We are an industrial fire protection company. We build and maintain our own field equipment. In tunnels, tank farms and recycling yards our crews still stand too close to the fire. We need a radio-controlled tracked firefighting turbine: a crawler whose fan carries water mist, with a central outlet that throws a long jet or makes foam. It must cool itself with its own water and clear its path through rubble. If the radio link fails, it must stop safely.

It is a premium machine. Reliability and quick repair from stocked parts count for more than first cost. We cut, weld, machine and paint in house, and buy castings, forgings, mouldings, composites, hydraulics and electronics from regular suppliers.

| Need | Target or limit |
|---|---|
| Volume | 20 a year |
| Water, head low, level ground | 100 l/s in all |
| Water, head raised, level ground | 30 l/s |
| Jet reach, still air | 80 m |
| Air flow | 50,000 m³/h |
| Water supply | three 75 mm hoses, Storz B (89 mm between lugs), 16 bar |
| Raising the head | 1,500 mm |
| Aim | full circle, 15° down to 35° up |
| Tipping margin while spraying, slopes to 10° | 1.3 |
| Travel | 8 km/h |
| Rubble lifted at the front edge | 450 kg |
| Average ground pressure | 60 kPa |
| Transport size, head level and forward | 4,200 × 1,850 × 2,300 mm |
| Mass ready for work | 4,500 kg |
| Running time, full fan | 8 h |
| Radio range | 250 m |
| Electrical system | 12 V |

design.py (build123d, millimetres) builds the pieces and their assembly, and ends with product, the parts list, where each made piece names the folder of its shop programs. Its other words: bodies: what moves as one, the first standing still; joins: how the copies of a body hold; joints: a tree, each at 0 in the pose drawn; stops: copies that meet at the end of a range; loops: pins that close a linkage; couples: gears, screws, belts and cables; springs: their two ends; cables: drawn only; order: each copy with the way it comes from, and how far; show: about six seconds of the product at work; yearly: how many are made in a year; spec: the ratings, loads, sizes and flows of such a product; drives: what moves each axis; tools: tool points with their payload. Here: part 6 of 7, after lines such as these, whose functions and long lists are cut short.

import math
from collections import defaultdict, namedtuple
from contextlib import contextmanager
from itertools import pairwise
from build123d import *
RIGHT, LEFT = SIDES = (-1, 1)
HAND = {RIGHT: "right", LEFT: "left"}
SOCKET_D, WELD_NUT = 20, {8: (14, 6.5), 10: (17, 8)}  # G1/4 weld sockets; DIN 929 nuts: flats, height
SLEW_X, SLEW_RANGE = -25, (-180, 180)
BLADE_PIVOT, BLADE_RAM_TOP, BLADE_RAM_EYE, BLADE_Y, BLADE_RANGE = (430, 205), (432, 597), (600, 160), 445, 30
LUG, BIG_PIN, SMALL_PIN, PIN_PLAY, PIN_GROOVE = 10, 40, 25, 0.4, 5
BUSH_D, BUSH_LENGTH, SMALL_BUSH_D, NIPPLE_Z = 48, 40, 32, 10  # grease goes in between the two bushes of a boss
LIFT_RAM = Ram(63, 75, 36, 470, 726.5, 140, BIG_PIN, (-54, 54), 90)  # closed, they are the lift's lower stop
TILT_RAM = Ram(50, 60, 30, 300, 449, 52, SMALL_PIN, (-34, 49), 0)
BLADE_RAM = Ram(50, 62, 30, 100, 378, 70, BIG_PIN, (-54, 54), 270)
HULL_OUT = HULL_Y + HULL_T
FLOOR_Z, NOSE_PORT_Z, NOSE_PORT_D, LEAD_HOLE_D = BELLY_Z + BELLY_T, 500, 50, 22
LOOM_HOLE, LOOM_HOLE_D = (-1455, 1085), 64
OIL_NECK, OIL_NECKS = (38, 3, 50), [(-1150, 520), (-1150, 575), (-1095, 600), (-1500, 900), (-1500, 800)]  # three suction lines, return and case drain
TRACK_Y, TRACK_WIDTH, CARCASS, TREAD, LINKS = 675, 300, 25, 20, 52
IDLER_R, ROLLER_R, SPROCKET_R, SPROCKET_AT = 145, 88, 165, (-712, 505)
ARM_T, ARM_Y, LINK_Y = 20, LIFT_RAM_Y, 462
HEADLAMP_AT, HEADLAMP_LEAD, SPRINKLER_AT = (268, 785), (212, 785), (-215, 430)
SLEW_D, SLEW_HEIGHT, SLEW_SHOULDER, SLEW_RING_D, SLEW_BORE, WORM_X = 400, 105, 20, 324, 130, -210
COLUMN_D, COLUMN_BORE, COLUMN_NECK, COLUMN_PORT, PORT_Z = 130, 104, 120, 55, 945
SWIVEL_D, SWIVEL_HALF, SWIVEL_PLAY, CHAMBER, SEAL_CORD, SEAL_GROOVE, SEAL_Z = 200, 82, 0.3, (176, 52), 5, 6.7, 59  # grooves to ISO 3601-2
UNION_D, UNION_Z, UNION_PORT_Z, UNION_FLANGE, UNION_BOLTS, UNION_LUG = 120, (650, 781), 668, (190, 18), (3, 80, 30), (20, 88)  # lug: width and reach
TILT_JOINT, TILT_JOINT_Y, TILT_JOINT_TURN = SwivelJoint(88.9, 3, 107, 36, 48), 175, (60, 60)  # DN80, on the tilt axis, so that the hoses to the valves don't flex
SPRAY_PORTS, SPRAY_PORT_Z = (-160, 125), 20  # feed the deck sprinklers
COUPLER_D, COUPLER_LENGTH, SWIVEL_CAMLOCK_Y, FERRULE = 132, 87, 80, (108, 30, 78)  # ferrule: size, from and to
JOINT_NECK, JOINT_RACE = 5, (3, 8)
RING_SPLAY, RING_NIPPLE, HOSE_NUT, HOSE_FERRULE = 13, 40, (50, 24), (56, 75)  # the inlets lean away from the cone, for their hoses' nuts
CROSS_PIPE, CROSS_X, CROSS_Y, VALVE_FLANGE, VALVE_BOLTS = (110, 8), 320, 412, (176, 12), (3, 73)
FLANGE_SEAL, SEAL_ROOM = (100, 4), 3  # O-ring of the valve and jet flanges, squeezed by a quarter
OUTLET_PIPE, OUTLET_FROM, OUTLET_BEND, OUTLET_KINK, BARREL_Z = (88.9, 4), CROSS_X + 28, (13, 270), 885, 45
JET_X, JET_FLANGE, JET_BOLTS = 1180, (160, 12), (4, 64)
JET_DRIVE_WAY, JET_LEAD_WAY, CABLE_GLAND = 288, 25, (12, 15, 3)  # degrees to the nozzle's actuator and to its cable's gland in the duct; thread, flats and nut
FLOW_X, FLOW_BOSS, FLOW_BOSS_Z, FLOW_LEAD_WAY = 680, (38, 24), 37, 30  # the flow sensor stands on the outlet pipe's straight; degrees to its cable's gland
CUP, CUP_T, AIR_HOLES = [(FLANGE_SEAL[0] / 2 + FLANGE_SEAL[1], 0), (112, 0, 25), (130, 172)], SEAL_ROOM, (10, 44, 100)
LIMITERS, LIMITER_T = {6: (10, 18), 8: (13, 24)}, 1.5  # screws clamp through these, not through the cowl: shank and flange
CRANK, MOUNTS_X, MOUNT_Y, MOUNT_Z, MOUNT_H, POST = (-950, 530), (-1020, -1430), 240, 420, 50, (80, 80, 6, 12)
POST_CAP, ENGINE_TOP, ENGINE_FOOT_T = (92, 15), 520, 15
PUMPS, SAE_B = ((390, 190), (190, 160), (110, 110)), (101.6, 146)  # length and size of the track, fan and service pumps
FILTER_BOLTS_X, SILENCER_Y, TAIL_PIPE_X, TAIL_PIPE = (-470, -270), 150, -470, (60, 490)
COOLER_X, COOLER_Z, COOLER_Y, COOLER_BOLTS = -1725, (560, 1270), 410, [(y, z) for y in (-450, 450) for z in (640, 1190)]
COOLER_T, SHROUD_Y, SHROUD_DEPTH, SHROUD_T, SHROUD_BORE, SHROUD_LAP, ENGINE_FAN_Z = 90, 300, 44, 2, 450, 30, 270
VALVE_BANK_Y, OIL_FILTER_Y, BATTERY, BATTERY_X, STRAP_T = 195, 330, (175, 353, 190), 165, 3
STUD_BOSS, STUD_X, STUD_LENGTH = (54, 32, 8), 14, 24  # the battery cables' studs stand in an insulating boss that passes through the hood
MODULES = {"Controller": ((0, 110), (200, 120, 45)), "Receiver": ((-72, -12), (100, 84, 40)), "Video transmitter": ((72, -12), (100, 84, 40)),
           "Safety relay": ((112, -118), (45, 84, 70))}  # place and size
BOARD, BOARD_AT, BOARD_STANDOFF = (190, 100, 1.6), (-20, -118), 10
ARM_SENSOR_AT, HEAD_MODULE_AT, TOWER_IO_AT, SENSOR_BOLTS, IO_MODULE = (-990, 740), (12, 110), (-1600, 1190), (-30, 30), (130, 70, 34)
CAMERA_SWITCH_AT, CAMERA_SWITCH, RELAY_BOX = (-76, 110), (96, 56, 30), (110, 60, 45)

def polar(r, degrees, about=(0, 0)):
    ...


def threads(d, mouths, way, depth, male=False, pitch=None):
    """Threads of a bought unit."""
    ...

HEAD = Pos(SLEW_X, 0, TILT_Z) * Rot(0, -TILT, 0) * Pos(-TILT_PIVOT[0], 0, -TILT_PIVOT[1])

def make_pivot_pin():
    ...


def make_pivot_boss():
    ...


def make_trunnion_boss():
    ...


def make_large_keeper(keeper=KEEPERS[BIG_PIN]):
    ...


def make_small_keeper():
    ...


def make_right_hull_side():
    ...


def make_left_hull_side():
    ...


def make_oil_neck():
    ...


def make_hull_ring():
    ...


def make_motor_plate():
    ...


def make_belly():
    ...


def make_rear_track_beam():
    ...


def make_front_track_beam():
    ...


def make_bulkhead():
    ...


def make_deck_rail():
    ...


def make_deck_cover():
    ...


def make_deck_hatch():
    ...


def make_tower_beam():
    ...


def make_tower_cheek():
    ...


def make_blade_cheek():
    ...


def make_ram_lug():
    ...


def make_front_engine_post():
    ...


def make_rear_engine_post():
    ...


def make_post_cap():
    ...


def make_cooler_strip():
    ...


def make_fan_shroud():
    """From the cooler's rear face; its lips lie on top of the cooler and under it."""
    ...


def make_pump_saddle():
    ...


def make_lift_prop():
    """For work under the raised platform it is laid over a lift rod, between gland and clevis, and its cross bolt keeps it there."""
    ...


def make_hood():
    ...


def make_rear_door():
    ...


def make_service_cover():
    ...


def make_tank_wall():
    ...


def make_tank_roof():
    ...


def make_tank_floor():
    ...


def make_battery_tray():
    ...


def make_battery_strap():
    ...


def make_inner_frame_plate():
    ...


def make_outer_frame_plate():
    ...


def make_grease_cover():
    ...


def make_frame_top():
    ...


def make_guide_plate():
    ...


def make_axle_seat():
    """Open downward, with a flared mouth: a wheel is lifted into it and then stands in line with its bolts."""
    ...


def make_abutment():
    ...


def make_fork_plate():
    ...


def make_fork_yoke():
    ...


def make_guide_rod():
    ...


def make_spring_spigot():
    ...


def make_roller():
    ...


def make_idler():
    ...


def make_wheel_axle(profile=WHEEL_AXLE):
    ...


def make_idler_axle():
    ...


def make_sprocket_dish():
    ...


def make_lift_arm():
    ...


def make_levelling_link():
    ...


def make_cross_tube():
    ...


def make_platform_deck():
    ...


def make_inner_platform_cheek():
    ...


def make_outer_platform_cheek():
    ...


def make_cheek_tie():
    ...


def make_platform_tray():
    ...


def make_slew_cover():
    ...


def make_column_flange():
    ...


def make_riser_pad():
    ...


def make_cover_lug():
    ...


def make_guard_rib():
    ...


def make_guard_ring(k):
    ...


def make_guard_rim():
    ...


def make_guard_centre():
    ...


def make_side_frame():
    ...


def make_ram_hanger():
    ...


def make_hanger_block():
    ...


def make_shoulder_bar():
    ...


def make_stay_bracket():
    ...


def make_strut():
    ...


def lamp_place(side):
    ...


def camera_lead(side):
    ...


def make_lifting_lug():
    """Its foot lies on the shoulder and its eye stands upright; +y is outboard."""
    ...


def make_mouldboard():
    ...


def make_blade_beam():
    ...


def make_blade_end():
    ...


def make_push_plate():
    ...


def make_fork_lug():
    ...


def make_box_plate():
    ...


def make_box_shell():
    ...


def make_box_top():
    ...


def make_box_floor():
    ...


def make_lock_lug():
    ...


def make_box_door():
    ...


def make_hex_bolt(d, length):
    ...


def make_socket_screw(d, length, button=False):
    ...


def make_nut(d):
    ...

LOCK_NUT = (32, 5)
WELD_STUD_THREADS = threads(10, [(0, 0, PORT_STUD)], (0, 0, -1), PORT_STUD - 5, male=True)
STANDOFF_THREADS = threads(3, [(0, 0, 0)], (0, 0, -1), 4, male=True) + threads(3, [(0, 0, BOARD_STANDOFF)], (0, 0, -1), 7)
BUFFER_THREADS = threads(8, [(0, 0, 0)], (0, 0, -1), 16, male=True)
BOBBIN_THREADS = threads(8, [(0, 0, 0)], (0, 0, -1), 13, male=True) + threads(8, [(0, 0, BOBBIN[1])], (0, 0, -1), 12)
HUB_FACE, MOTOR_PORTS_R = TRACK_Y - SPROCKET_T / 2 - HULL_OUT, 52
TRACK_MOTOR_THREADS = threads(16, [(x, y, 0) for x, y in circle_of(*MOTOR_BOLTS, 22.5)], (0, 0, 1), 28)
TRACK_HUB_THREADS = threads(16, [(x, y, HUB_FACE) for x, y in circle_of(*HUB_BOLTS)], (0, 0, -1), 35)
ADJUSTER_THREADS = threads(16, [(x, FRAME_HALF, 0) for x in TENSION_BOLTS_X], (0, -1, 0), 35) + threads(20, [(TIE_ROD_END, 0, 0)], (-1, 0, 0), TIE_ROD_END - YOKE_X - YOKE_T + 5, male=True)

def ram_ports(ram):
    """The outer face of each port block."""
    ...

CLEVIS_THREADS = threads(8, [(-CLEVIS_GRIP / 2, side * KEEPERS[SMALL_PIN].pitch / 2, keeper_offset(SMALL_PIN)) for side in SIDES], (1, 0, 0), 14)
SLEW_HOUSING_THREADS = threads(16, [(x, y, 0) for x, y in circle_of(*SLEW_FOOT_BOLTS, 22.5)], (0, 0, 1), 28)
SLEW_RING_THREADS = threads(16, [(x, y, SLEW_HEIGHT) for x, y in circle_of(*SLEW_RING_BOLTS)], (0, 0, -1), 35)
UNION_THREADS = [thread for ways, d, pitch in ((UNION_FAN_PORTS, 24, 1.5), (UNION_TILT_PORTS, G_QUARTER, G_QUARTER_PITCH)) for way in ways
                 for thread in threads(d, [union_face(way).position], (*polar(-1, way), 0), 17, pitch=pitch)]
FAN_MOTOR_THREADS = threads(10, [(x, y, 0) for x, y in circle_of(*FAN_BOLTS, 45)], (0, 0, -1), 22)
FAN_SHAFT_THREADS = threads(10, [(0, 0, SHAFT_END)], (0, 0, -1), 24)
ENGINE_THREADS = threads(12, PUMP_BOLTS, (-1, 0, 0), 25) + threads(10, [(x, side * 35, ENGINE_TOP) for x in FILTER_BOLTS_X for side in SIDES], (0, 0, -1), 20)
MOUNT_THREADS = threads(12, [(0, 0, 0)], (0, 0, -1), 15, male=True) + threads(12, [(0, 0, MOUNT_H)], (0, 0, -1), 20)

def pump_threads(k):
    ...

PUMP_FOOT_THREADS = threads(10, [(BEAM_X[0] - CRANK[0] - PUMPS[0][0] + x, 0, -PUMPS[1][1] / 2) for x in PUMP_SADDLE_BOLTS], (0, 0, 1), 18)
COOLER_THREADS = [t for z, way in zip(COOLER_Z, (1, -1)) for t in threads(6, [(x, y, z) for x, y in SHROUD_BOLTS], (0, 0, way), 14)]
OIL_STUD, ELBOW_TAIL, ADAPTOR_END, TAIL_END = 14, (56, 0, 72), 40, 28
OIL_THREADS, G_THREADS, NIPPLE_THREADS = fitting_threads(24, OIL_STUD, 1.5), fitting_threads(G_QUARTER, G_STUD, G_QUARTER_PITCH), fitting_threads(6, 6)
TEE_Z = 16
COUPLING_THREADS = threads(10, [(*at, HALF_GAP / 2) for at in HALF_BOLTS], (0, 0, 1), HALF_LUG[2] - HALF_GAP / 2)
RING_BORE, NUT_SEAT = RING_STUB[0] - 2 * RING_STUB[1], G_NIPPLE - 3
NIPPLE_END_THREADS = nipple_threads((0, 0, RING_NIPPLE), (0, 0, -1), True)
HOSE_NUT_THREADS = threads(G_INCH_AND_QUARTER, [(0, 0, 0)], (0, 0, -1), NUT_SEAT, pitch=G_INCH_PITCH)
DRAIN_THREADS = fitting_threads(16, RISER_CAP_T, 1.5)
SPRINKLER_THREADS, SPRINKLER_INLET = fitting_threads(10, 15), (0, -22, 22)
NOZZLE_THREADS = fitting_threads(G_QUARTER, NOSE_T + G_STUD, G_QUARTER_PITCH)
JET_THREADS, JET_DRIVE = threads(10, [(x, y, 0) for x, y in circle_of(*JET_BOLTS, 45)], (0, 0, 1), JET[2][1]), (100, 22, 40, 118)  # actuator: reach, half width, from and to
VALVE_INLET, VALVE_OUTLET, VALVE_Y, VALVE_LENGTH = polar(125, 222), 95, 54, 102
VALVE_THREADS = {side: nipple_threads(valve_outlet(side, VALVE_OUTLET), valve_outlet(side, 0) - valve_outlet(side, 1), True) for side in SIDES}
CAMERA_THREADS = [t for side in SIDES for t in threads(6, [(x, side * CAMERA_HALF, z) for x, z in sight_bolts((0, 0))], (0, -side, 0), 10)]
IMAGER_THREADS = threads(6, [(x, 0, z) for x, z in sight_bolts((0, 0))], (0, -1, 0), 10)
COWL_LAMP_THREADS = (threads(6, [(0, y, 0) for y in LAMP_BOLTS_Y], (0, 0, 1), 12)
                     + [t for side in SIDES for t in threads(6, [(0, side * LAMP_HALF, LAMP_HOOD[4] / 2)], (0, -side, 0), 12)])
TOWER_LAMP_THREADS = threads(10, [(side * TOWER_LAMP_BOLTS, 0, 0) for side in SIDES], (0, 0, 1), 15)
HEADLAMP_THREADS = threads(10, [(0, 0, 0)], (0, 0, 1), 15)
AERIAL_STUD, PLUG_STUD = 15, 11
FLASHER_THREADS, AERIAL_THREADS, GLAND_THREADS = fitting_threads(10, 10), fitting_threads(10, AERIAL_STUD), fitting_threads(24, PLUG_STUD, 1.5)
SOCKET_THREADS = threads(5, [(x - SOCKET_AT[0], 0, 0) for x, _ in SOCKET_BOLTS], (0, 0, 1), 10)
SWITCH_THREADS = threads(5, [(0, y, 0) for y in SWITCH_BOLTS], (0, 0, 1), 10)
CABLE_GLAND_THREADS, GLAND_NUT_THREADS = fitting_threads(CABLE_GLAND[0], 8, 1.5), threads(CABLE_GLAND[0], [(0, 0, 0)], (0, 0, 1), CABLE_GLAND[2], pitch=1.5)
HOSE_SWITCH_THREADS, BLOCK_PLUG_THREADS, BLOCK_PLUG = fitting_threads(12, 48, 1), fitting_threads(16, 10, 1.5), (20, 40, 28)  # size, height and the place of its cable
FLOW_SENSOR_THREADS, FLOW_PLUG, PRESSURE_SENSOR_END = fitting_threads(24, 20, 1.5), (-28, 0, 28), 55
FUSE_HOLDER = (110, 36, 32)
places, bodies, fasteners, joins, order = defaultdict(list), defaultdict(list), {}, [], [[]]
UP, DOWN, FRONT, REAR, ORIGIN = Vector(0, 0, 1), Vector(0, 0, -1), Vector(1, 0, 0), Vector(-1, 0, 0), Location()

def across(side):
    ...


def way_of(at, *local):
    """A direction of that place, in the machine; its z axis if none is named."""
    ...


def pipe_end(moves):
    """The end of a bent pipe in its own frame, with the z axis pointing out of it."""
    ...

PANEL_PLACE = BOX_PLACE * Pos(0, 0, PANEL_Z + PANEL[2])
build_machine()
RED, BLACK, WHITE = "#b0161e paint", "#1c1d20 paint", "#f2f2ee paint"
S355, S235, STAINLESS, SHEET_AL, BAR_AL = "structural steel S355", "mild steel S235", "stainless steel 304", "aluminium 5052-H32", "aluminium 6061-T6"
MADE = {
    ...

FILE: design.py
    (STAINLESS, "stainless steel"): ["Swivel body", "Swivel elbow", "Swivel stay", "Riser", "Riser bend", "Riser cap", "Inlet stub", "Short inlet stub", "Long inlet stub", "Riser bracket", "Cover post",
                                     "Nozzle ring", "Ring stub", "Ring tab", "Air cup", "Foam barrel", "Foam screen", "Barrel rim", "Shaft washer", "Right camera bracket", "Left camera bracket", "Tower bracket",
                                     "Pipe socket", "Lug sleeve", "Wheel sleeve", "Crossover", "Feed pipe", "Lift pipe", "Platform pipe", "Drain socket", "Swivel stub"],
    (STAINLESS, BLACK): ["Column", "Cradle beam", "Inner cradle cheek", "Outer cradle cheek", "Conduit", "Idler sleeve"],
    (SHEET_AL, RED): ["Duct casing", "Inlet bell", "Outlet cone", "Keel", "Vane", "Duct saddle", "Ring holder", "Lamp hood"],
    (BAR_AL, RED): ["Motor pod", "Pod ring", "Cross pipe", "Valve flange", "Jet flange", "Sensor boss", "Oil boss", "Bracket post", "Cowl stay"],
    ("aluminium 6061-T4", RED): ["Outlet pipe"],
    (SHEET_AL, WHITE): ["Cowl collar", "Nose ring", "Manifold cover"],
    (BAR_AL, "aluminium"): ["Fan hub", "Fan clamp", "Fan motor plate", "Box panel", "Panel spacer"],
    ("PA6-GF30", "black plastic"): ["Fan blade"],
    ("PC V0", "#f2f2ee plastic"): ["Cowl"],
    ("foam", "black rubber"): ["Door gasket"],
    ("FR4", "green plastic"): ["Driver board"],
}


def bought(what, finish, grams, listed=None, material=None):
    return {"bought": what, "finish": finish, "grams": grams, **({"threads": listed} if listed else {}), **({"material": material} if material else {})}


def ram_name(ram):
    return f"hydraulic cylinder {ram.bore}/{ram.rod} x {ram.stroke}, 250 bar, with load-holding valve and maintenance-free eyes"


GREY, TRACK_MOTOR, WHEEL_BEARING = "dark grey paint", "radial piston hydraulic motor 590 cc, two-speed, with disc brake and speed pickup", "cylindrical roller bearing NUP 207 E 35x72x17"
SLEW_DRIVE, FAN_MOTOR, FILLER = "slewing drive actuator 12 inch, worm 62:1, with orbital motor and encoder", "hydraulic piston motor 28 cc 25 kW, one way, drained inside, with coasting valve", "weld-on filler neck 96 with vented cap"
ROTARY_UNION = "hydraulic rotary union, 2 ways of 12 and 2 of 4.5, 250 bar, with slip ring for CAN, Ethernet and 4 ways of 20 A: logic, valves, lamps and return"
CAMLOCK, DRY_BUSH = "self-closing cam-lock coupling DN100 16 bar, weld ends", "filament-wound bush {}x{}x{}, PTFE-lined, maintenance-free, 140 MPa in motion"
GROOVED = "flexible grooved pipe clamp 76.1, 35 bar, EPDM gasket"
TILT_SWIVEL, LINE_SWIVEL = [f"ball-bearing pipe swivel joint {size}, 25 bar, weld ends" for size in ("DN80 with two elbows", "DN65 with one elbow")]
BOUGHT = {
    "Rubber track": bought(f"rubber track belt {TRACK_WIDTH} x 73.5 x {LINKS}, steel cords and links", "#202123 rubber", 150000, material="rubber NR"),
    "Track motor": bought(TRACK_MOTOR, BLACK, 48000, TRACK_MOTOR_THREADS), "Track motor hub": bought(TRACK_MOTOR, BLACK, 22000, TRACK_HUB_THREADS),
    "Track adjuster": bought("grease track adjuster 70 x 60, with spring seat and M20 tie rod", BLACK, 19000, ADJUSTER_THREADS),
    "Bearing inner ring": bought(WHEEL_BEARING, "steel", 170), "Bearing outer ring": bought(WHEEL_BEARING, "steel", 150),
    "Wheel seal": bought("shaft seal 45x72x10 NBR", "black rubber", 35, material="rubber NBR"),
    "Lift cylinder": bought(ram_name(LIFT_RAM), BLACK, 10000), "Lift rod": bought(ram_name(LIFT_RAM), "chrome", 7500, CLEVIS_THREADS),
    "Tilt cylinder": bought(ram_name(TILT_RAM), RED, 4200), "Tilt rod": bought(ram_name(TILT_RAM), "chrome", 3100),
    "Blade cylinder": bought(ram_name(BLADE_RAM), BLACK, 6500), "Blade rod": bought(ram_name(BLADE_RAM), "chrome", 2100),
    "Lift buffer": bought("rubber buffer 50 x 40 M8", "black rubber", 125, BUFFER_THREADS, "rubber NR"),
    "Slew drive": bought(SLEW_DRIVE, BLACK, 48000, SLEW_HOUSING_THREADS), "Slew ring": bought(SLEW_DRIVE, BLACK, 24000, SLEW_RING_THREADS),
    "Rotary union": bought(ROTARY_UNION, BLACK, 9000, UNION_THREADS), "Union stem": bought(ROTARY_UNION, "steel", 6000),
    "Block plug": bought("sealed angled plug and socket M16x1.5, 12-pole hybrid, keyed", "black plastic", 45, BLOCK_PLUG_THREADS),
    "Weld stud": bought("weld stud M10 x 60", "stainless steel", 30, WELD_STUD_THREADS, STAINLESS),
    "Clevis bush": bought(DRY_BUSH.format(SMALL_PIN, SMALL_BUSH_D, ARM_T), "black plastic", 12), "Trunnion bush": bought(DRY_BUSH.format(BIG_PIN, BUSH_D, BUSH_LENGTH), "black plastic", 42),
    "Bobbin": bought("rubber bobbin mount 40 x 20 M8", "black rubber", 70, BOBBIN_THREADS),
    "Swivel seal": bought(f"O-ring {COLUMN_D} x {SEAL_CORD} EPDM", "black rubber", 10, material="rubber EPDM"),
    "Flange seal": bought("O-ring {} x {} EPDM".format(*FLANGE_SEAL), "black rubber", 5, material="rubber EPDM"),
    **{f"Weld nut M{d}": bought(f"weld nut DIN 929 M{d}", "steel", d - 2, threads(d, [(0, 0, 0)], (0, 0, 1), high), S235) for d, (_, high) in WELD_NUT.items()},
    **{f"Limiter M{d}": bought(f"flanged compression limiter M{d}", "stainless steel", d, material=STAINLESS) for d in LIMITERS},
    "Plug nut": bought("lock nut M24x1.5", "aluminium", 6, threads(24, [(0, 0, 0)], (0, 0, 1), LOCK_NUT[1], pitch=1.5)),
    "Grease nipple": bought("grease nipple DIN 71412 A M6", "zinc steel", 3, NIPPLE_THREADS),
    "Main fuse": bought("bolt-down fuse 300 A in covered holder", "black plastic", 110), "Box fuse": bought("bolt-down fuse 60 A in covered holder", "black plastic", 110),
    "Fan motor": bought(FAN_MOTOR, GREY, 10500, FAN_MOTOR_THREADS), "Fan shaft": bought(FAN_MOTOR, "steel", 1500, FAN_SHAFT_THREADS),
    "Fan key": bought("parallel key DIN 6885 A 8x7x36", "steel", 15),
    "Engine": bought("diesel engine 3.3 litre 53 kW, water-cooled, with starter, 12 V 90 A alternator and a 750 C insulating jacket on its turbocharger", "#41566e paint", 305000, ENGINE_THREADS),
    "Engine mount": bought("engine mount 70 x 50 M12", "black rubber", 450, MOUNT_THREADS),
    "Track pump": bought("tandem variable piston pump 2 x 35 cc, SAE B", GREY, 58000, pump_threads(0)),
    "Fan pump": bought("variable piston pump 32 cc, SAE B", GREY, 22000, pump_threads(1) + PUMP_FOOT_THREADS), "Service pump": bought("gear pump 14 cc, SAE B", "aluminium", 5500),
    "Air filter": bought("air cleaner 7 inch", "black plastic", 3500), "Silencer": bought("spark-arresting silencer 170 x 360", "stainless steel", 9000),
    "Rain cap": bought("exhaust rain cap 60 with clamp band and storm collar", "stainless steel", 260), "Hand pump": bought("hydraulic hand pump 20 cc 250 bar with selector valve", GREY, 3200),
    "Cooler": bought("cooler pack for water and oil, 60 kW", "aluminium", 55000, COOLER_THREADS), "Oil filter": bought("hydraulic filter 10 micron 120 l/min", "#d8d8d0 paint", 5000),
    "Valve bank": bought("proportional valve bank, 5 sections, 12 V 1.2 A coils", GREY, 24000),
    "Head valve block": bought("proportional valve block, 2 sections, 12 V 1.2 A coils", GREY, 4500),
    "Battery": bought("starter battery 12 V 100 Ah", "black plastic", 25000),
    "Oil adaptor": bought("hose adaptor M24x1.5", "zinc steel", 130, OIL_THREADS), "Oil elbow": bought("hose elbow M24x1.5", "chrome", 350, OIL_THREADS),
    "Hose tail": bought("hose tail G1/4", "stainless steel", 30, G_THREADS), "Hose tee": bought("adjustable hose tee G1/4", "zinc steel", 60, G_THREADS),
    "Camlock adaptor": bought(CAMLOCK, "stainless steel", 2400, material=STAINLESS), "Camlock coupler": bought(CAMLOCK, "stainless steel", 2600, material=STAINLESS),
    "Hose ferrule": bought("weld end of braided stainless hose DN100 16 bar", "stainless steel", 950, material=STAINLESS),
    "Hose switch": bought("inductive proximity switch M12x1, 12 V, 10 mm on stainless steel", "stainless steel", 35, HOSE_SWITCH_THREADS),
    "Weld nipple": bought("weld nipple G1 1/4 x 40", "stainless steel", 110, NIPPLE_END_THREADS, STAINLESS),
    "Ring hose end": bought("end of braided hose DN32 16 bar, flat-sealing union nut G1 1/4", "stainless steel", 420, HOSE_NUT_THREADS, STAINLESS),
    "Tilt joint": bought(TILT_SWIVEL, "stainless steel", 1400, material=STAINLESS), "Tilt elbow": bought(TILT_SWIVEL, "stainless steel", 700, material=STAINLESS),
    "Line joint": bought(LINE_SWIVEL, "stainless steel", 800, material=STAINLESS), "Line elbow": bought(LINE_SWIVEL, "stainless steel", 700, material=STAINLESS),
    "Weld tee": bought("weld tee 76.1 x 3", "stainless steel", 950, material=STAINLESS), "Groove nipple": bought("grooved weld nipple 76.1 x 50", "stainless steel", 270, material=STAINLESS),
    "Feed elbow": bought("elbow 76.1, 90 degrees, grooved and weld end", "stainless steel", 630, material=STAINLESS),
    "Stub elbow": bought("elbow 76.1, 45 degrees, grooved and weld end", "stainless steel", 480, material=STAINLESS),
    "Coupling base": bought(GROOVED, "zinc steel", 600, COUPLING_THREADS), "Coupling cap": bought(GROOVED, "zinc steel", 600),
    "Filler neck": bought(FILLER, RED, 2400, material=S235), "Filler cap": bought(FILLER, "#55585a plastic", 300),
    "Storz coupling": bought("Storz B coupling with check valve, weld end", "stainless steel", 1900, material=STAINLESS),
    "Drain cock": bought("drain cock M16x1.5", "stainless steel", 220, DRAIN_THREADS), "Pressure gauge": bought("pressure gauge 63, 25 bar, G1/4", "stainless steel", 200, G_THREADS),
    "Deck sprinkler": bought("twin spray nozzle on swan neck", "stainless steel", 220, SPRINKLER_THREADS),
    "Riser sprinkler": bought("twin spray nozzle on stem, G1/4", "stainless steel", 140, G_THREADS),
    "Mist nozzle": bought("mist nozzle G1/4, 38 l/min at 10 bar", "stainless steel", 50, NOZZLE_THREADS),
    "Jet": bought("constant-pressure monitor nozzle, 20 to 78 l/s at 10 bar, straight jet to cone by a 12 V 20 W actuator", "aluminium", 4800, JET_THREADS),
    "Foam mesh": bought("woven wire mesh pack 264 x 120, 1 mm mesh", "stainless steel", 250, material=STAINLESS),
    **{f"{hand.title()} water valve": bought(f"twin motorised ball valve DN80/DN40 12 V 24 W, modulating, position set and read on CAN, spring return, shuts in 3 s without power, {hand} hand", "stainless steel", 9000, VALVE_THREADS[side])
       for side, hand in HAND.items()},
    "Flow sensor": bought("paddle-wheel flow sensor M24x1.5 for DN80, 5 to 100 l/s, 25 bar, 12 V, 4 to 20 mA, keyed plug", "stainless steel", 220, FLOW_SENSOR_THREADS),
    "Pressure sensor": bought("pressure transmitter G1/4, 25 bar, 12 V, 4 to 20 mA, keyed plug", "stainless steel", 70, G_THREADS),
    "Camera": bought("IP video camera 12 V 4 W in stainless housing", "stainless steel", 1400, CAMERA_THREADS),
    "Thermal imager": bought("IP thermal imager 12 V 3 W", "stainless steel", 450, IMAGER_THREADS),
    "Cowl lamp": bought("LED work lamp 12 V 36 W", "black plastic", 1100, COWL_LAMP_THREADS), "Tower lamp": bought("round LED work lamp 12 V 27 W", "aluminium", 700, TOWER_LAMP_THREADS),
    "Headlamp": bought("LED headlamp 12 V 18 W", "black plastic", 550, HEADLAMP_THREADS), "Flasher": bought("LED warning flasher 12 V 5 W", "#c8481e plastic", 220, FLASHER_THREADS),
    "Sounder": bought("warning sounder 12 V 6 W", "stainless steel", 250, HEADLAMP_THREADS),
    **{f"{name} grommet": bought(f"grommet {d}", "black rubber", grams, material="rubber EPDM")
       for name, d, grams in (("Loom", LOOM_HOLE_D, 25), ("Nose", NOSE_PORT_D, 20), ("Lead", LEAD_HOLE_D, 5))},
    "Cable gland": bought("cable gland M12x1.5", "chrome", 12, CABLE_GLAND_THREADS), "Gland nut": bought("lock nut M12x1.5", "chrome", 2, GLAND_NUT_THREADS),
    "Aerial": bought("radio and video aerial", "black plastic", 300, AERIAL_THREADS), "Round plug": bought("supply plug and socket 2-pole 60 A, keyed", "aluminium", 220, GLAND_THREADS),
    "Loom plug": bought("rectangular plug and socket 42-pole with Ethernet insert, keyed", "#9a9da0 paint", 420, SOCKET_THREADS),
    "Stop button": bought("emergency stop button, 2 channels, in housing", "#c0281e plastic", 250, SWITCH_THREADS),
    "Isolator": bought("battery isolator 300 A", "black plastic", 300, SWITCH_THREADS), "Angle sensor": bought("CAN inclination sensor 12 V", "black plastic", 90),
    "Jump socket": bought("jump-start socket 2-pole 12 V 300 A, capped", "black plastic", 350, SWITCH_THREADS),
    "Relay box": bought("sealed relay box 12 V: start relay 70 A and run relay 30 A, each with its fuse", "black plastic", 320),
    "Camera switch": bought("sealed Ethernet switch, 5 ports, 12 V 2 W, with power to the cameras", "black plastic", 280),
    "IO module": bought("sealed CAN input and output module 12 V, two separately fed banks of 8 high-side outputs of 4 A, keyed plugs", "black plastic", 350),
    "Controller": bought("mobile machine controller 12 V, CAN, with two-axis inclinometer", "aluminium", 1100), "Receiver": bought("radio control receiver 12 V, 300 m, CAN", "#d9a400 plastic", 400),
    "Video transmitter": bought("Ethernet video transmitter 12 V 10 W", "black plastic", 350), "Safety relay": bought("safety relay 12 V, 2 channels, two outputs of 16 A, each through two monitored force-guided contacts", "#d9c400 plastic", 350),
    "Board standoff": bought("hexagon standoff M3 x 10", "brass", 2, STANDOFF_THREADS),
}
STANDARD = {"Bolt": "ISO4017", "Black bolt": "ISO4017", "Cap screw": "ISO4762", "Button screw": "ISO7380", "Black button screw": "ISO7380", "Nut": "ISO4032"}


def make_fastener(name):
    kind, d, length = fasteners[name]
    return make_nut(d) if kind == "Nut" else make_hex_bolt(d, length) if "olt" in kind else make_socket_screw(d, length, "utton" in kind)


def copies(name, piece):
    return [at * piece for at in places[name]]


# Hoses are bought made up, those to the fan in compact DN16 for 280 bar, which bends to a radius of 75; their end fittings, clamps and ties are left out
# Water: three inlets > manifold > crossover > feed pipe > lift pipe > platform pipe > swivel > column > cradle beam > tilt joints > two valves > nozzle ring (25 l/s at 10 bar) and jet.
#   This way never parts, and from 16 bar it brings 48 l/s to the jet at 10 bar, at any height. The sprinklers are always open.
#   For the full 100 l/s the short hose joins riser and swivel as well. It is coupled and taken off by hand, with the line dead, and both adaptors close by themselves.
#   Drains: the cock under the riser empties manifold, crossover and feed pipe; the one under the platform pipe empties lift pipe and swivel.
# Oil: tank > tandem pump > one closed circuit for each track motor (380 bar). Leakage and charge oil: motor cases > pump case > cooler > tank.
#   Tank > fan pump > rotary union > fan motor (230 bar) > rotary union > filter > cooler > tank; the fan pump's case drains to the tank.
#   Tank > gear pump (180 bar) > filter > valve bank (inlet, lift, blade, head, brake release and speed shift) > head valve block (slew and, through the rotary union, tilt).
#   Tank > hand pump > lift cylinders or track brakes: it raises the platform off the deck hatch, or frees the machine for towing, with the engine dead.
# Supply: 12 V 100 Ah battery > 300 A fuse > isolator > starter, 90 A alternator and jump socket (50 mm2), relay box (10 mm2) and, by a 60 A fuse and the round plug (2 x 10 mm2),
#   the driver board. Its rails:
#   logic, 12 V 7.5 A: controller, receiver, video transmitter, safety relay, four IO modules on one CAN bus, two camera switches, cameras, imager and sensors;
#   valves, 12 V 15 A, through the safety relay's first output: the IO modules' first bank, to the valve and pump coils (1.2 A each), the water valves (2 A) and the jet (1.7 A);
#   lamps, on three fuses, each to the second bank of its modules, which switch them: cowl 6 A (head), tower 4.5 A (both towers) and headlamps 3 A (platform);
#   switched by the board: flasher and sounder 1 A and, through the safety relay's second output, the two coils in the relay box.
#   Its relays switch the live side: to the starter's solenoid (50 A to pull in) and to the fuel solenoid (3 A), which both return through the engine block.
# Right tower module: valve bank, pumps, hose switch, right speed pickup and lamp. Left tower module: engine senders, lift sensor, left speed pickup and lamp.
# Platform module: head valve block, slew encoder, headlamps and, through the slip ring, the head module: water valves, jet, flow, pressure and tilt sensors and cowl lamps.
# The looms to the modules, and the slip ring, have separate cores for logic, valves, lamps and return.
# Video, on Ethernet that carries power too: cowl cameras and imager > head switch > slip ring > tower switch, with the tower cameras > loom plug > video transmitter.
# The stop button, on a cable of its own, or a lost radio link opens both outputs of the safety relay: the water valves spring shut, the engine stops, the pumps centre,
#   the brakes close and the cylinders lock.
cables, BRAID, RUBBER = [], "stainless steel", "black rubber"
PLUG_ROW = 18  # the plugs on a module's face stand beside its screws


def on(body, *points):
    """Points of a route. Those on the head are given in its own frame."""
    return [(body, (HEAD * Pos(p)).position if body == "head" else Vector(p), None) for p in points]


def port(body, point, way, at=ORIGIN):
    """Where a line leaves a unit, and in which direction."""
    return [(body, (at * Pos(point)).position, way_of(at, *way).normalized())]


def line(d, route, finish=RUBBER):
    points = [p for _, p, _ in route]
    runs = [(b - a).normalized() for a, b in pairwise(points)]
    ways = [route[0][2], *((a + b).normalized() for a, b in pairwise(runs)), -route[-1][2]]
    cables.append({"d": d, "finish": finish, "through": [[body, tuple(p), tuple(way)] for (body, p, _), way in zip(route, ways)]})


def copy_of(piece, side=RIGHT):
    return places[piece][SIDES.index(side)]


def ram_port(name, ram, side, k, way=(0, 0, 1)):
    at = copy_of(f"{name} cylinder", side) * ram_ports(ram)[k]
    return port(f"{HAND[side]} {name.lower()} cylinder", (0, 16 * way[1], -12 * abs(way[1])), way, at)

def bank_port(section, x, y=0):
    return port("frame", (x, 70 * (section - 2) + y, 105), UP, copy_of("Valve bank"))


def pump_port(x, side, z=CRANK[1]):
    return port("frame", (x, side * 54, z), across(side))


def io_port(body, k, x, y=0):
    """A plug of the k-th IO module: on its face, or with y on an edge."""
    return port(body, (x, y * IO_MODULE[1] / 2 or PLUG_ROW, IO_MODULE[2] / (2 if y else 1)), (0, y, not y), places["IO module"][k])


def arm_route(side, lane):
    """Up the tower, over the lift pivot and down the inside of an arm, to under the platform's tray; lane shifts it sideways."""
    def shifted(*points):
        return [(x + lane * math.cos(math.radians(way)), side * y, z + lane * math.sin(math.radians(way))) for x, y, z, way in points]
    return (on("frame", *shifted((-1455, 320, 1235, 170), (-1340, 355, 1340, 90)))
            + on("arms", *shifted((-1060, 382, 1220, 35), (-945, 382, 1025, 15), (-935, 382, 830, 35), (-790, 382, 680, 60), (-640, 382, 645, 90), (-570, 380, 650, 90)),
                 (-445, side * (345 + lane), 660)))


def union_port(way):
    """A lead of the slip ring, so many degrees round from the front."""
    return port("platform", (UNION_D / 2, 0, UNION_PORT_Z - 4), FRONT, Pos(SLEW_X, 0, 0) * Rot(0, 0, way))


def fitting(body, piece, k, end):
    """The outer end of that body's k-th fitting."""
    own = [at for n, at in enumerate(places[piece], 1) if f"{piece}-{n}" in bodies[body]]
    return port(body, (0, 0, end), UP, own[k])


def mouth(body, at, moves):
    return port(body, (0, 0, 0), UP, at * pipe_end(moves))


def water_lines():
    line(100, fitting("rear hose end", "Hose ferrule", 0, FERRULE[2]) + on("front hose end", (-560, -675, 936)) + fitting("front hose end", "Hose ferrule", 0, FERRULE[2]), BRAID)
    for k, (side, way) in enumerate(zip(SIDES, SPRAY_PORTS)):
        line(9, fitting("platform", "Hose tail", k, TAIL_END) + on("platform", *[(*polar(r, way, (SLEW_X, 0)), z) for r, z in ((166, 935), (186, 868))], (-190, side * 255, 834))
             + port("platform", SPRINKLER_INLET, (0, -1, 0), copy_of("Deck sprinkler", side)))
        valve, (x, z) = copy_of(f"{HAND[side].title()} water valve"), VALVE_INLET
        line(TILT_JOINT.d, mouth("head", copy_of("Tilt elbow", side), [JOINT_NECK, TILT_JOINT_TURN, JOINT_NECK]) + port("head", (x, side * VALVE_Y, z), (x, 0, z), valve), BRAID)
        line(48, [end for j in (2 * k + 1, 2 * k) for end in fitting("head", "Ring hose end", j, HOSE_FERRULE[1] - NUT_SEAT)], BRAID)


def oil_lines():
    necks = [port("frame", (0, 0, OIL_NECK[2]), UP, at) for at in places["Oil neck"]]
    *fuel, hand_feed = [fitting("frame", "Hose tail", k, TAIL_END) for k in range(3)]
    hand_pump = lambda y, z: port("frame", (-80, y, z), REAR, copy_of("Hand pump"))
    head_block = lambda x, y, z, way: port("platform", (x, y, z), way, copy_of("Head valve block"))
    filters = {side: lambda x, z, side=side: port("frame", (x, 0, z), (x, 0, 0), copy_of("Oil filter", side)) for side in SIDES}
    line(38, necks[0] + on("frame", (-1070, 310, 522), (-915, 228, 505)) + pump_port(-810, LEFT, 480))
    line(38, necks[1] + on("frame", (-1070, 310, 563), (-905, 228, 546), (-600, 185, 550)) + pump_port(-480, LEFT, 550))
    line(38, necks[2] + on("frame", (-1030, 320, 603), (-890, 230, 587), (-480, 225, 570)) + pump_port(-310, LEFT, 530))
    line(38, port("frame", (COOLER_X + COOLER_T, 325, 900), FRONT) + necks[3])
    line(32, filters[LEFT](-47, 60) + on("frame", (-620, 330, 358), (-900, 365, 350), (-1150, 320, 360), (-1400, 312, 520), (-1540, 330, 610)) + port("frame", (COOLER_X + COOLER_T, 330, 630), FRONT))
    line(19, pump_port(-300, RIGHT, 510) + on("frame", (-305, -230, 480)) + filters[RIGHT](47, 130))
    line(19, filters[RIGHT](47, 60) + on("frame", (-280, -290, 420), (-170, -200, 520)) + bank_port(0, -20))
    line(19, bank_port(0, 20) + on("frame", (-90, -40, 560), (-200, 240, 500)) + filters[LEFT](47, 130))
    line(19, pump_port(-880, LEFT, 600) + on("frame", (-920, 165, 620), (-985, 215, 650), (-1165, 270, 750), (-1400, 295, 760)) + port("frame", (COOLER_X + COOLER_T, 330, 760), FRONT))  # case drains
    line(16, port("frame", (-470, 0, CRANK[1] + PUMPS[1][1] / 2), (-1, 0.4, 0.4)) + on("frame", (-525, 40, 620), (-610, 100, 585), (-890, 190, 605), (-1015, 225, 700), (-1165, 272, 715), (-1400, 328, 730)) + necks[4])
    line(10, hand_feed + on("frame", (-1470, 415, 705), (-1435, 445, 1010), (-1445, 505, 1070)) + hand_pump(18, 42))
    line(8, hand_pump(0, 52) + on("frame", (-1440, 506, 1085), (-1420, 435, 1010), (-1400, 440, 600)) + port("left lift cylinder", (0, 0, 0), FRONT, copy_of("Lift cylinder", LEFT) * ram_ports(LIFT_RAM)[0] * Pos(16, 0, -12)))
    line(8, hand_pump(-18, 62) + on("frame", (-1448, 506, 1100), (-1450, 410, 1000), (-1210, 320, 520), (-895, 375, 410), (-605, 415, 395), (-215, 285, 480), (-120, 180, 490)) + bank_port(4, 0, 20))
    for side in SIDES:
        x, z = SPROCKET_AT
        for dx in (-35, 35):
            line(25, pump_port(x + dx, side, z) + port("frame", (x + dx, side * (HULL_OUT - 195), z), across(-side)))
        line(8, bank_port(4, side * 18) + on("frame", (-200, 60 + side * 90, 470), (-420, side * 170, 425), (-680, side * 210, 445)) + port("frame", (x, side * (HULL_OUT - 195), z), across(-side)))
        drain, shift = [port("frame", (at[0], side * (HULL_OUT - 195), at[1]), across(-side)) for at in (polar(MOTOR_PORTS_R, way, SPROCKET_AT) for way in (225, 315))]
        line(16, drain + pump_port(x - 45, side, z - 30))
        line(8, bank_port(4, side * 18, -20) + on("frame", (-205, 50 + side * 90, 485), (-420, side * 160, 445), (-640, side * 225, 465)) + shift)
        for k, lane in enumerate((-9, 9)):
            rise = [(-1375, side * 352, 520), (-1385, side * 400, 498)] if k == 0 else [(-1315, side * 345, 800), (-1300, side * 385, 940)]
            line(12, bank_port(1, 2 * lane, side * 16) + on("frame", (-130 + 2 * lane, side * 210, 490), (-270, side * 420, 400 + lane), (-600, side * 425, 365 + lane), (-900, side * 410, 375 + lane),
                                                        (-1120, side * 350, 440 + lane), (-1280, side * 338, 510 + 8 * lane + 40), *rise) + ram_port("Lift", LIFT_RAM, side, k))
            drop = [(405, side * BLADE_Y, 430), (425, side * BLADE_Y, 340)] * k
            line(10, bank_port(2, 2 * lane, side * 16) + on("frame", (0, side * 120, 520 - lane), (200, side * 400, 505 - lane), (350, side * BLADE_Y, NOSE_PORT_Z - lane), *drop)
                 + ram_port("Blade", BLADE_RAM, side, k))
            rise = [(-150 + 8 * k, side * 462, -230), (-150, side * 470, -40)] if k == 0 else [(-205, side * 430, -300)]
            if side == SIDES[k]:
                start = fitting("cradle", "Hose tee", k, TAIL_END + TEE_Z / 2) + on("cradle", (-62, side * 128, 1118), (-84, side * 200, 1140))
            else:  # behind the port block, to the other side
                start = (port("cradle", (TAIL_END - 6, 0, TEE_Z), FRONT, places["Hose tee"][k])
                         + on("cradle", (-93 - 13 * k, -side * 47, 1098 - 14 * k), (-93 - 13 * k, side * 50, 1077), (-103, side * 200, 1115)))
            line(10, start + on("head", (-190 + lane, side * 385, -320 - 25 * k), *rise) + ram_port("Tilt", TILT_RAM, side, k, (0, -side, 0)))
    for k, lane in enumerate((-14, 14)):
        start = pump_port(-470, RIGHT, 570) + on("frame", (-560, -190, 585)) if k else filters[LEFT](-47, 160) + on("frame", (-565, 295, 465), (-590, 170, 410), (-610, -40, 385), (-800, -190, 430))
        line(25, start + on("frame", (-900, -225, 560 + 2 * lane), (-1130, -310 - lane, 720 + 2 * lane), (-1400 - lane, -320 - lane, 1050)) + arm_route(RIGHT, lane)
             + on("platform", *[[(-300, -250, 662), (-155, -130, 663)], [(-226, -335, 660), (-69, -274, 664), (SLEW_X, -175, 663)]][k]) + fitting("platform", "Oil adaptor", k, ADAPTOR_END))
        line(25, fitting("cradle", "Oil adaptor", k, ADAPTOR_END) + on("cradle", (135 + 30 * k, -52 + 32 * k, 1108 - 16 * k)) + on("head", (165 + 90 * k, -288, -490), (175 + 100 * k, -340, -442))
             + port("head", ELBOW_TAIL, (ELBOW_TAIL[0], 0, ELBOW_TAIL[2] - 30), places["Oil elbow"][k]))
        line(25, fitting("head", "Oil adaptor", k, ADAPTOR_END) + port("head", (26 * (2 * k - 1), 0, -240), DOWN, copy_of("Fan motor")))
    for k, lane in enumerate((-18, 0)):
        line(16, bank_port(3, 36 * k - 18) + on("frame", (-210, 130, 560 + lane), (-500, 170, 612 + lane), (-900, 215, 618 + lane), (-1130, 310, 740 + lane), (-1400 - lane, 320, 1050))
             + arm_route(LEFT, lane) + on("platform", (-150, 268 + lane, 682), (-95, 266 + lane, 708), (-15, 272 + lane, 714)) + head_block(-46, lane + 9, 24, REAR))
        line(10, head_block(-46, 14 * k - 22, 42, REAR) + on("platform", (-25, 212 + 13 * k, 728 - 6 * k), (-105, 215 + 30 * k, 742)) + port("platform", (WORM_X + 42, 226 + 35 * k, 55), FRONT, copy_of("Slew drive")))
        line(10, head_block(10 + 16 * k, -10, 70, (0, -1, 0.8)) + on("platform", *[[(128, 191, 770), (135, 176, 684), (60, 205, 662), (SLEW_X, 150, 664)], [(160, 192, 762), (175, 158, 698), (110, 125, 660)]][k])
             + fitting("platform", "Hose tail", 3 - k, TAIL_END))
    engine = copy_of("Engine")
    line(10, fuel[0] + on("frame", (-1440, -385, 480), (-1380, -295, 720)) + port("frame", (-180, -150, 240), across(RIGHT), engine))  # fuel
    line(10, fuel[1] + port("frame", (-460, -150, 320), across(RIGHT), engine))
    line(38, port("frame", (-545, -125, 425), (0, -1, 0.6), engine) + on("frame", (-1525, -280, 1025)) + port("frame", (COOLER_X + COOLER_T, -340, 1050), FRONT))  # coolant
    line(38, port("frame", (-500, 150, 70), across(LEFT), engine) + port("frame", (COOLER_X + COOLER_T, 330, 700), FRONT))
    for side in SIDES:  # air and exhaust
        line(55, port("frame", (-370, side * 150, 420), UP, engine) + port("frame", (-370, side * SILENCER_Y, ENGINE_TOP + 35), DOWN, engine), RUBBER if side == RIGHT else BRAID)


def wiring():
    battery, engine, (platform, right, left, head) = copy_of("Battery"), copy_of("Engine"), range(4)
    stud = lambda name, end, y=0: port("frame", (end * STUD_X, y, -STUD_LENGTH), DOWN, copy_of(name))
    relay = lambda along: port("frame", (along, RELAY_BOX[1] / 2, 24), (0, 1, 0), copy_of("Relay box"))
    tower_switch = lambda along: port("frame", (along, CAMERA_SWITCH[1] / 2, 15), (0, 1, 0), copy_of("Camera switch"))
    head_switch = lambda along: port("head", (along, PLUG_ROW, CAMERA_SWITCH[2]), UP, places["Camera switch"][1])
    x, z = LOOM_HOLE
    fuse = lambda name, end: port("frame", (end * FUSE_HOLDER[0] / 2, 0, 12), (end, 0, 0), copy_of(name))
    line(12, port("frame", (-55, 135, BATTERY[2] + 18), UP, battery) + on("frame", (100, 170, 545), (68, 245, 598)) + fuse("Main fuse", 1), "red rubber")
    line(12, fuse("Main fuse", -1) + on("frame", (45, 250, 380), (35, 190, 420), (30, 245, 545), (-205, 220, 585), (-535, 235, 610), (-910, 250, 620), (-1150, 310, 695), (-1550, 305, 1160), (-1625, 325, 1315))
         + stud("Isolator", 1), "red rubber")
    line(12, port("frame", (-55, -135, BATTERY[2] + 18), UP, battery) + on("frame", (20, -150, 560), (-500, -130, 545), (-860, -140, 590)) + port("frame", (0, -130, 80), FRONT, engine))
    line(12, stud("Isolator", -1) + on("frame", (-1670, 280, 1320), (-1560, 100, 1300), (-1530, -170, 1280), (-1480, -290, 1050), (-1360, -260, 680)) + port("frame", (-330, -190, 125), REAR, engine), "red rubber")
    feed = lambda d: port("frame", (d, 0, 95), UP, copy_of("Round plug")) + on("frame", (x - 8 + d, -610, z - 18), (x - 12 + d, -490, z - 10))
    line(8, stud("Isolator", -1, -6) + on("frame", (-1680, 285, 1375), (-1635, 235, 1385)) + fuse("Box fuse", 1), "red rubber")
    line(8, stud("Isolator", -1, 6) + on("frame", (-1695, 270, 1365), (-1655, -5, 1310)) + relay(40), "red rubber")
    line(12, stud("Jump socket", 1) + on("frame", (-1615, -265, 1325), (-1540, -295, 1255), (-1470, -315, 1055), (-1375, -280, 670)) + port("frame", (-330, -205, 100), REAR, engine), "red rubber")
    line(12, stud("Jump socket", -1) + on("frame", (-1645, -295, 1310), (-1575, -320, 1210), (-1480, -265, 970)) + port("frame", (-500, -150, 120), across(RIGHT), engine))
    line(7, relay(-40) + on("frame", (-1570, -200, 1295), (-1470, -270, 1080), (-1350, -240, 720)) + port("frame", (-330, -190, 148), REAR, engine), "red rubber")  # starter solenoid
    line(6, relay(-20) + on("frame", (-1570, -180, 1295), (-1450, -265, 1080), (-1330, -230, 860)) + port("frame", (-300, -150, 260), across(RIGHT), engine), "red rubber")  # fuel solenoid
    line(8, feed(-5) + on("frame", (-1550, -355, 1185), (-1550, -130, 1310), (-1635, 5, 1330)) + fuse("Box fuse", -1), "red rubber")
    line(8, feed(5) + on("frame", (-1420, -340, 900), (-1370, -250, 650)) + port("frame", (-380, -150, 60), across(RIGHT), engine))
    plug = port("frame", (-80, 0, 56), REAR, copy_of("Loom plug"))
    line(16, plug + on("frame", (x + 15, -610, z + 35), (x + 10, -500, z + 8), (x - 30, -400, z + 30), (-1570, -385, 1170)) + io_port("frame", right, 0))
    line(12, io_port("frame", right, -45) + on("frame", (-1605, -380, 1260), (-1600, 0, 1305), (-1605, 380, 1260)) + io_port("frame", left, -45))
    line(8, port("frame", (-40, -14, 36), REAR, copy_of("Loom plug")) + on("frame", (-1400, -640, 1175), (x + 8, -590, z + 12), (x + 14, -500, z - 10), (x - 30, -385, z + 10), (-1590, -345, 1270), (-1655, -333, 1350))
         + port("frame", (0, 0, 0), DOWN, copy_of("Stop button")))
    line(7, port("frame", (-80, 8, 62), REAR, copy_of("Loom plug")) + on("frame", (-1450, -615, 1120), (-1455, -506, 1105), (-1510, -370, 1160), (-1560, -220, 1290)) + relay(10))
    line(7, port("frame", (-80, -8, 62), REAR, copy_of("Loom plug")) + on("frame", (-1460, -620, 1110), (-1470, -506, 1098), (-1525, -360, 1165), (-1565, -120, 1300)) + tower_switch(-38))
    for k, (way, end) in enumerate((([(-500, -235, 470), (-290, -150, 385)], port("frame", (-115, -70, 60), REAR, copy_of("Valve bank"))), ([], pump_port(-840, RIGHT, 590)),
                                    ([(-620, -160, 610)], pump_port(-500, RIGHT, 595)))):
        line(10, io_port("frame", right, 20 * k - 10, 1) + on("frame", (-1520 + 15 * k, -420, 1000), (-1250, -335, 690 + 12 * k), (-900, -240, 480 + 12 * k), *way) + end)
    line(12, io_port("frame", left, 45) + on("frame", (-1500, 330, 1020)) + port("frame", (-520, 150, 250), across(LEFT), engine))
    for side, k in zip(SIDES, (right, left)):
        low = lambda along: io_port("frame", k, along, -side)
        line(6, low(50) + on("frame", (-1480, side * 440, 980), (-1240, side * 345, 640), (-1000, side * 260, 540), (-900, side * 235, 480), (-780, side * 265, 450))
             + port("frame", (SPROCKET_AT[0], side * (HULL_OUT - 175), 455), across(-side)))
        way_out = on("frame", (x - 40, side * 465, z + 5), (x - 14, side * 515, z + 10), (x - 90, side * 545, z + 40))
        line(7, low(-40) + way_out + port("frame", (0, -50, 25), (0, -1, 0), copy_of("Tower lamp", side)))
        line(7, tower_switch(side * 20) + on("frame", (-1570, side * 150, 1310), (-1535, side * 370, 1140)) + way_out + on("frame", (-1575, side * 560, 1370), (-1533, side * 603, 1435)) + port("frame", (-112, 0, 0), REAR, copy_of("Camera", side)))
    line(6, port("frame", (-35, 0, 45), REAR, copy_of("Flasher")) + on("frame", (-1335, -560, 1700), (-1290, -545, 1672), (-1200, -545, 1668), (-1190, -545, 1600), (-1190, -560, 1250), (-1205, -650, 1170))
         + port("frame", (40, 0, 56), FRONT, copy_of("Loom plug")))
    line(6, port("frame", (0, -18, 12), (0, -1, 0), copy_of("Sounder")) + on("frame", (-1537, -640, 1260), (-1525, -690, 1200), (-1440, -712, 1190)) + port("frame", (-40, 14, 36), REAR, copy_of("Loom plug")))
    line(16, io_port("frame", right, 40) + on("frame", (-1490, -350, 1170)) + arm_route(RIGHT, -36)[:7] + on("arms", (-540, -372, 640), (-450, -300, 662), (-330, -225, 663))
         + on("platform", (-170, -243, 680), (-75, -240, 720), (60, -275, 805)) + io_port("platform", platform, 20))
    line(6, io_port("frame", left, 20) + on("frame", (-1500, 345, 1200)) + arm_route(LEFT, 28)[:4] + port("arms", (0, 22, 12), (0, 1, 0), copy_of("Angle sensor")))
    line(8, io_port("platform", platform, 50, 1) + on("platform", (195, -100, 715), (195, 120, 715)) + port("platform", (23, -62, 42), across(RIGHT), copy_of("Head valve block")))
    line(6, io_port("platform", platform, -50, 1) + on("platform", (-80, -225, 715), (-200, -255, 745)) + port("platform", (WORM_X, -205, 55), across(RIGHT), copy_of("Slew drive")))
    for side in SIDES:
        line(7, io_port("platform", platform, 50) + on("platform", (215, -275 + 45 * side, 770), (235, side * 370, 785), *[(HEADLAMP_LEAD[0], side * y, HEADLAMP_LEAD[1]) for y in (470, 530)])
             + port("platform", (-28, 0, 58), REAR, copy_of("Headlamp", side)))
    line(14, io_port("platform", platform, 45) + on("platform", (175, -220, 805), (240, -120, 690), (95, -85, 660)) + union_port(-45))
    line(14, port("cradle", (BLOCK_PLUG[0], 0, BLOCK_PLUG[2]), FRONT, copy_of("Block plug")) + on("cradle", (50, 112, 1125), (80, 190, 1150))
         + on("head", (85, 281, -330), (145, 355, -215), (160, 445, 20)) + port("head", (65, 0, 17), FRONT, places["IO module"][head]))
    line(8, tower_switch(38) + on("frame", (-1560, 170, 1305), (-1490, 290, 1230)) + arm_route(LEFT, 16) + union_port(135))
    line(5, fitting("frame", "Hose switch", 0, 22) + on("frame", (-1300, -585, 1052), (x + 30, -570, z - 20), (x + 5, -506, z - 20), (x - 45, -430, z + 10)) + io_port("frame", right, 55))
    for side in SIDES:
        def over(x, k, home=LEFT):
            """From the head module on the left, or the camera switch on the right, to its own side or, under the cowl's crown, to the other."""
            start = io_port("head", head, 12 * k - 30) if home == LEFT else head_switch(12 * k - 10)
            return start + on("head", *[(x * (j + 2) / 8, *polar(430, 90 - home * (65 - 26 * j))) for j in range(1 if side == home else 6)])
        through = on("head", (490, side * 392, 178), *[(camera_lead(side) * Pos(x, 0, z)).position for x, z in ((-10, -20), (5, 18))])
        line(8, over(200, 0) + port("head", (-42, side * 47, 110), REAR, copy_of(f"{HAND[side].title()} water valve")))
        line(7, over(240, 1) + on("head", (400, side * 425, 150), (480, side * 465, 45), (lamp_place(side) * Pos(-22, -side * 18, -40)).position) + port("head", (-5, 0, 0), DOWN, HEAD * lamp_place(side)))
        line(7, over(280, 2 - side, RIGHT) + through + on("head", (575, side * 448, 310)) + port("head", (-112, 0, 0), REAR, places["Camera"][2 + SIDES.index(side)]))
        if side == RIGHT:
            line(6, over(320, 4, RIGHT) + through + on("head", (615, side * 445, 278)) + port("head", (-38, -31, 0), REAR, copy_of("Thermal imager")))
            line(6, over(0, 4) + port("head", (0, 0, 20), UP, places["Angle sensor"][1]))
            line(8, over(-60, 5) + head_switch(-40))
        else:
            gland = lambda way: [(CROSS_X, *polar(r, way)) for r in (430, 408, 384)]
            line(6, io_port("head", head, 42) + on("head", (150, 440, 150), (275, 428, 196), *gland(JET_LEAD_WAY), (CROSS_X, 305, 76), (CROSS_X, 240, 63), (CROSS_X + 10, 130, 63), (CROSS_X + 110, 58, 12),
                                                   (CROSS_X + 200, 52, 8), (OUTLET_KINK, 52, 8), (JET_X - 160, 54, BARREL_Z - 10), (JET_X - 80, 68, BARREL_Z + 10), (JET_X + 10, 130, BARREL_Z + 42), (JET_X + 75, 152, BARREL_Z + 49))
                 + port("head", (JET_DRIVE[0], 0, AIR_HOLES[2] + 6), FRONT, copy_of("Jet") * Rot(0, 0, JET_DRIVE_WAY)))
            sensor_port = lambda x: port("head", (x, -PLUG_ROW, IO_MODULE[2]), UP, places["IO module"][head])
            line(6, sensor_port(12) + on("head", (40, 436, 98), (150, 412, 140), (240, 400, 205), (284, 397, 227), (311, 388, 224), *gland(FLOW_LEAD_WAY), (CROSS_X, *polar(355, FLOW_LEAD_WAY)), (CROSS_X - 8, 270, 88),
                                         (CROSS_X - 12, 210, 62), (CROSS_X - 8, 90, 61), (CROSS_X + 50, 15, 54), (CROSS_X + 130, 0, 50), (FLOW_X - 120, 0, 54))
                 + port("head", FLOW_PLUG, REAR, copy_of("Flow sensor")))
            line(6, sensor_port(48) + on("head", (76, 438, 94), (200, 408, 116), (CROSS_X, 398, 124), (480, 392, 126), (620, 376, 122))
                 + port("head", (0, 0, PRESSURE_SENSOR_END), UP, copy_of("Pressure sensor")))
    inside = lambda *points: on("frame", *[(PANEL_PLACE * Pos(p)).position for p in points])
    module = lambda name, x=0: port("frame", (x, 0, MODULES[name][1][2]), UP, copy_of(name))
    board = lambda x, y: port("frame", (x, y, BOARD[2]), UP, copy_of("Driver board"))
    line(12, port("frame", (0, 0, -PLUG_STUD), DOWN, copy_of("Round plug")) + board(-80, -20))
    line(16, port("frame", (0, 0, 0), DOWN, copy_of("Loom plug")) + board(40, -38))
    line(8, board(20, 38) + inside((0, 10, 100)) + module("Controller"))
    line(10, board(-43, 3) + inside((20, -100, 120)) + module("Safety relay", -10))
    line(10, module("Safety relay", 10) + inside((115, -160, 125)) + port("frame", (25, 0, 0), DOWN, copy_of("Loom plug")))
    line(6, module("Video transmitter", 30) + inside((70, -100, 150)) + port("frame", (-25, 0, 0), DOWN, copy_of("Loom plug")))
    for name, x in (("Receiver", -60), ("Video transmitter", 60)):
        line(6, module(name) + inside((x * 1.1, 50, 85)) + module("Controller", x))
        line(4, module(name, -30) + inside((x / 2 - 50, 120, 104)) + port("frame", (0, 0, -AERIAL_STUD), DOWN, copy_of("Aerial")))


water_lines()
oil_lines()
wiring()


if __name__ == "__main__":
    assembly = Compound(children=[
        *copies("Right hull side", make_right_hull_side()),  # Right hull side
        *copies("Left hull side", make_left_hull_side()),  # Left hull side
        *copies("Belly", make_belly()),  # Belly
        *copies("Bulkhead", make_bulkhead()),  # Bulkhead
        *copies("Rear track beam", make_rear_track_beam()),  # Rear track beam
        *copies("Front track beam", make_front_track_beam()),  # Front track beam
        *copies("Deck rail", make_deck_rail()),  # Deck rail
        *copies("Tower beam", make_tower_beam()),  # Tower beam
        *copies("Tower cheek", make_tower_cheek()),  # Tower cheek
        *copies("Blade cheek", make_blade_cheek()),  # Blade cheek
        *copies("Ram lug", make_ram_lug()),  # Ram lug
        *copies("Front engine post", make_front_engine_post()),  # Front engine post
        *copies("Rear engine post", make_rear_engine_post()),  # Rear engine post
        *copies("Post cap", make_post_cap()),  # Post cap
        *copies("Cooler strip", make_cooler_strip()),  # Cooler strip
        *copies("Box plate", make_box_plate()),  # Box plate
        *copies("Battery tray", make_battery_tray()),  # Battery tray
        *copies("Riser pad", make_riser_pad()),  # Riser pad
        *copies("Cover lug", make_cover_lug()),  # Cover lug
        *copies("Lift arm", make_lift_arm()),  # Lift arm
        *copies("Levelling link", make_levelling_link()),  # Levelling link
        *copies("Cross tube", make_cross_tube()),  # Cross tube
        *copies("Pivot boss", make_pivot_boss()),  # Pivot boss
        *copies("Platform tray", make_platform_tray()),  # Platform tray
        *copies("Inner platform cheek", make_inner_platform_cheek()),  # Inner platform cheek
        *copies("Outer platform cheek", make_outer_platform_cheek()),  # Outer platform cheek
        *copies("Cheek tie", make_cheek_tie()),  # Cheek tie
        *copies("Stay bracket", make_stay_bracket()),  # Stay bracket
        *copies("Strut", make_strut()),  # Strut
        *copies("Lift prop", make_lift_prop()),  # Lift prop
        *copies("Deck cover", make_deck_cover()),  # Deck cover
        *copies("Deck hatch", make_deck_hatch()),  # Deck hatch
        *copies("Oil neck", make_oil_neck()),  # Oil neck
        *copies("Hood", make_hood()),  # Hood
        *copies("Rear door", make_rear_door()),  # Rear door
        *copies("Service cover", make_service_cover()),  # Service cover
        *copies("Tank wall", make_tank_wall()),  # Tank wall
        *copies("Tank roof", make_tank_roof()),  # Tank roof
        *copies("Tank floor", make_tank_floor()),  # Tank floor
        *copies("Platform deck", make_platform_deck()),  # Platform deck
        *copies("Slew cover", make_slew_cover()),  # Slew cover
        *copies("Inner frame plate", make_inner_frame_plate()),  # Inner frame plate
        *copies("Outer frame plate", make_outer_frame_plate()),  # Outer frame plate
        *copies("Frame top", make_frame_top()),  # Frame top
        *copies("Guide plate", make_guide_plate()),  # Guide plate
        *copies("Abutment", make_abutment()),  # Abutment
        *copies("Fork plate", make_fork_plate()),  # Fork plate
        *copies("Fork yoke", make_fork_yoke()),  # Fork yoke
        *copies("Guide rod", make_guide_rod()),  # Guide rod
        *copies("Spring spigot", make_spring_spigot()),  # Spring spigot
        *copies("Axle seat", make_axle_seat()),  # Axle seat
        *copies("Hull ring", make_hull_ring()),  # Hull ring
        *copies("Column flange", make_column_flange()),  # Column flange
        *copies("Side frame", make_side_frame()),  # Side frame
        *copies("Ram hanger", make_ram_hanger()),  # Ram hanger
        *copies("Hanger block", make_hanger_block()),  # Hanger block
        *copies("Shoulder bar", make_shoulder_bar()),  # Shoulder bar
        *copies("Trunnion boss", make_trunnion_boss()),  # Trunnion boss
        *copies("Blade beam", make_blade_beam()),  # Blade beam
        *copies("Blade end", make_blade_end()),  # Blade end
        *copies("Push plate", make_push_plate()),  # Push plate
        *copies("Fork lug", make_fork_lug()),  # Fork lug
        *copies("Motor plate", make_motor_plate()),  # Motor plate
        *copies("Pump saddle", make_pump_saddle()),  # Pump saddle
        *copies("Fan shroud", make_fan_shroud()),  # Fan shroud
        *copies("Mouldboard", make_mouldboard()),  # Mouldboard
        *copies("Grease cover", make_grease_cover()),  # Grease cover
        *copies("Sprocket dish", make_sprocket_dish()),  # Sprocket dish
        *copies("Battery strap", make_battery_strap()),  # Battery strap
        *copies("Lifting lug", make_lifting_lug()),  # Lifting lug
        *copies("Guard rim", make_guard_rim()),  # Guard rim
        *copies("Guard rib", make_guard_rib()),  # Guard rib
        *copies("Guard centre", make_guard_centre()),  # Guard centre
        *copies("Guard ring 1", make_guard_ring(1)),  # Guard ring 1
        *copies("Guard ring 2", make_guard_ring(2)),  # Guard ring 2
        *copies("Guard ring 3", make_guard_ring(3)),  # Guard ring 3
        *copies("Guard ring 4", make_guard_ring(4)),  # Guard ring 4
        *copies("Guard ring 5", make_guard_ring(5)),  # Guard ring 5
        *copies("Guard ring 6", make_guard_ring(6)),  # Guard ring 6
        *copies("Guard ring 7", make_guard_ring(7)),  # Guard ring 7
        *copies("Guard ring 8", make_guard_ring(8)),  # Guard ring 8
        *copies("Guard ring 9", make_guard_ring(9)),  # Guard ring 9
        *copies("Guard ring 10", make_guard_ring(10)),  # Guard ring 10
        *copies("Guard ring 11", make_guard_ring(11)),  # Guard ring 11
        *copies("Guard ring 12", make_guard_ring(12)),  # Guard ring 12
        *copies("Guard ring 13", make_guard_ring(13)),  # Guard ring 13
        *copies("Guard ring 14", make_guard_ring(14)),  # Guard ring 14
        *copies("Guard ring 15", make_guard_ring(15)),  # Guard ring 15
        *copies("Guard ring 16", make_guard_ring(16)),  # Guard ring 16
        *copies("Guard ring 17", make_guard_ring(17)),  # Guard ring 17
        *copies("Guard ring 18", make_guard_ring(18)),  # Guard ring 18
        *copies("Box shell", make_box_shell()),  # Box shell
        *copies("Box top", make_box_top()),  # Box top
        *copies("Box floor", make_box_floor()),  # Box floor
        *copies("Lock lug", make_lock_lug()),  # Lock lug
        *copies("Box door", make_box_door()),  # Box door
        *copies("Large keeper", make_large_keeper()),  # Large keeper
        *copies("Small keeper", make_small_keeper()),  # Small keeper
        *copies("Roller", make_roller()),  # Roller
        *copies("Idler", make_idler()),  # Idler
        *copies("Wheel axle", make_wheel_axle()),  # Wheel axle
        *copies("Idler axle", make_idler_axle()),  # Idler axle
        *copies("Pivot pin", make_pivot_pin()),  # Pivot pin
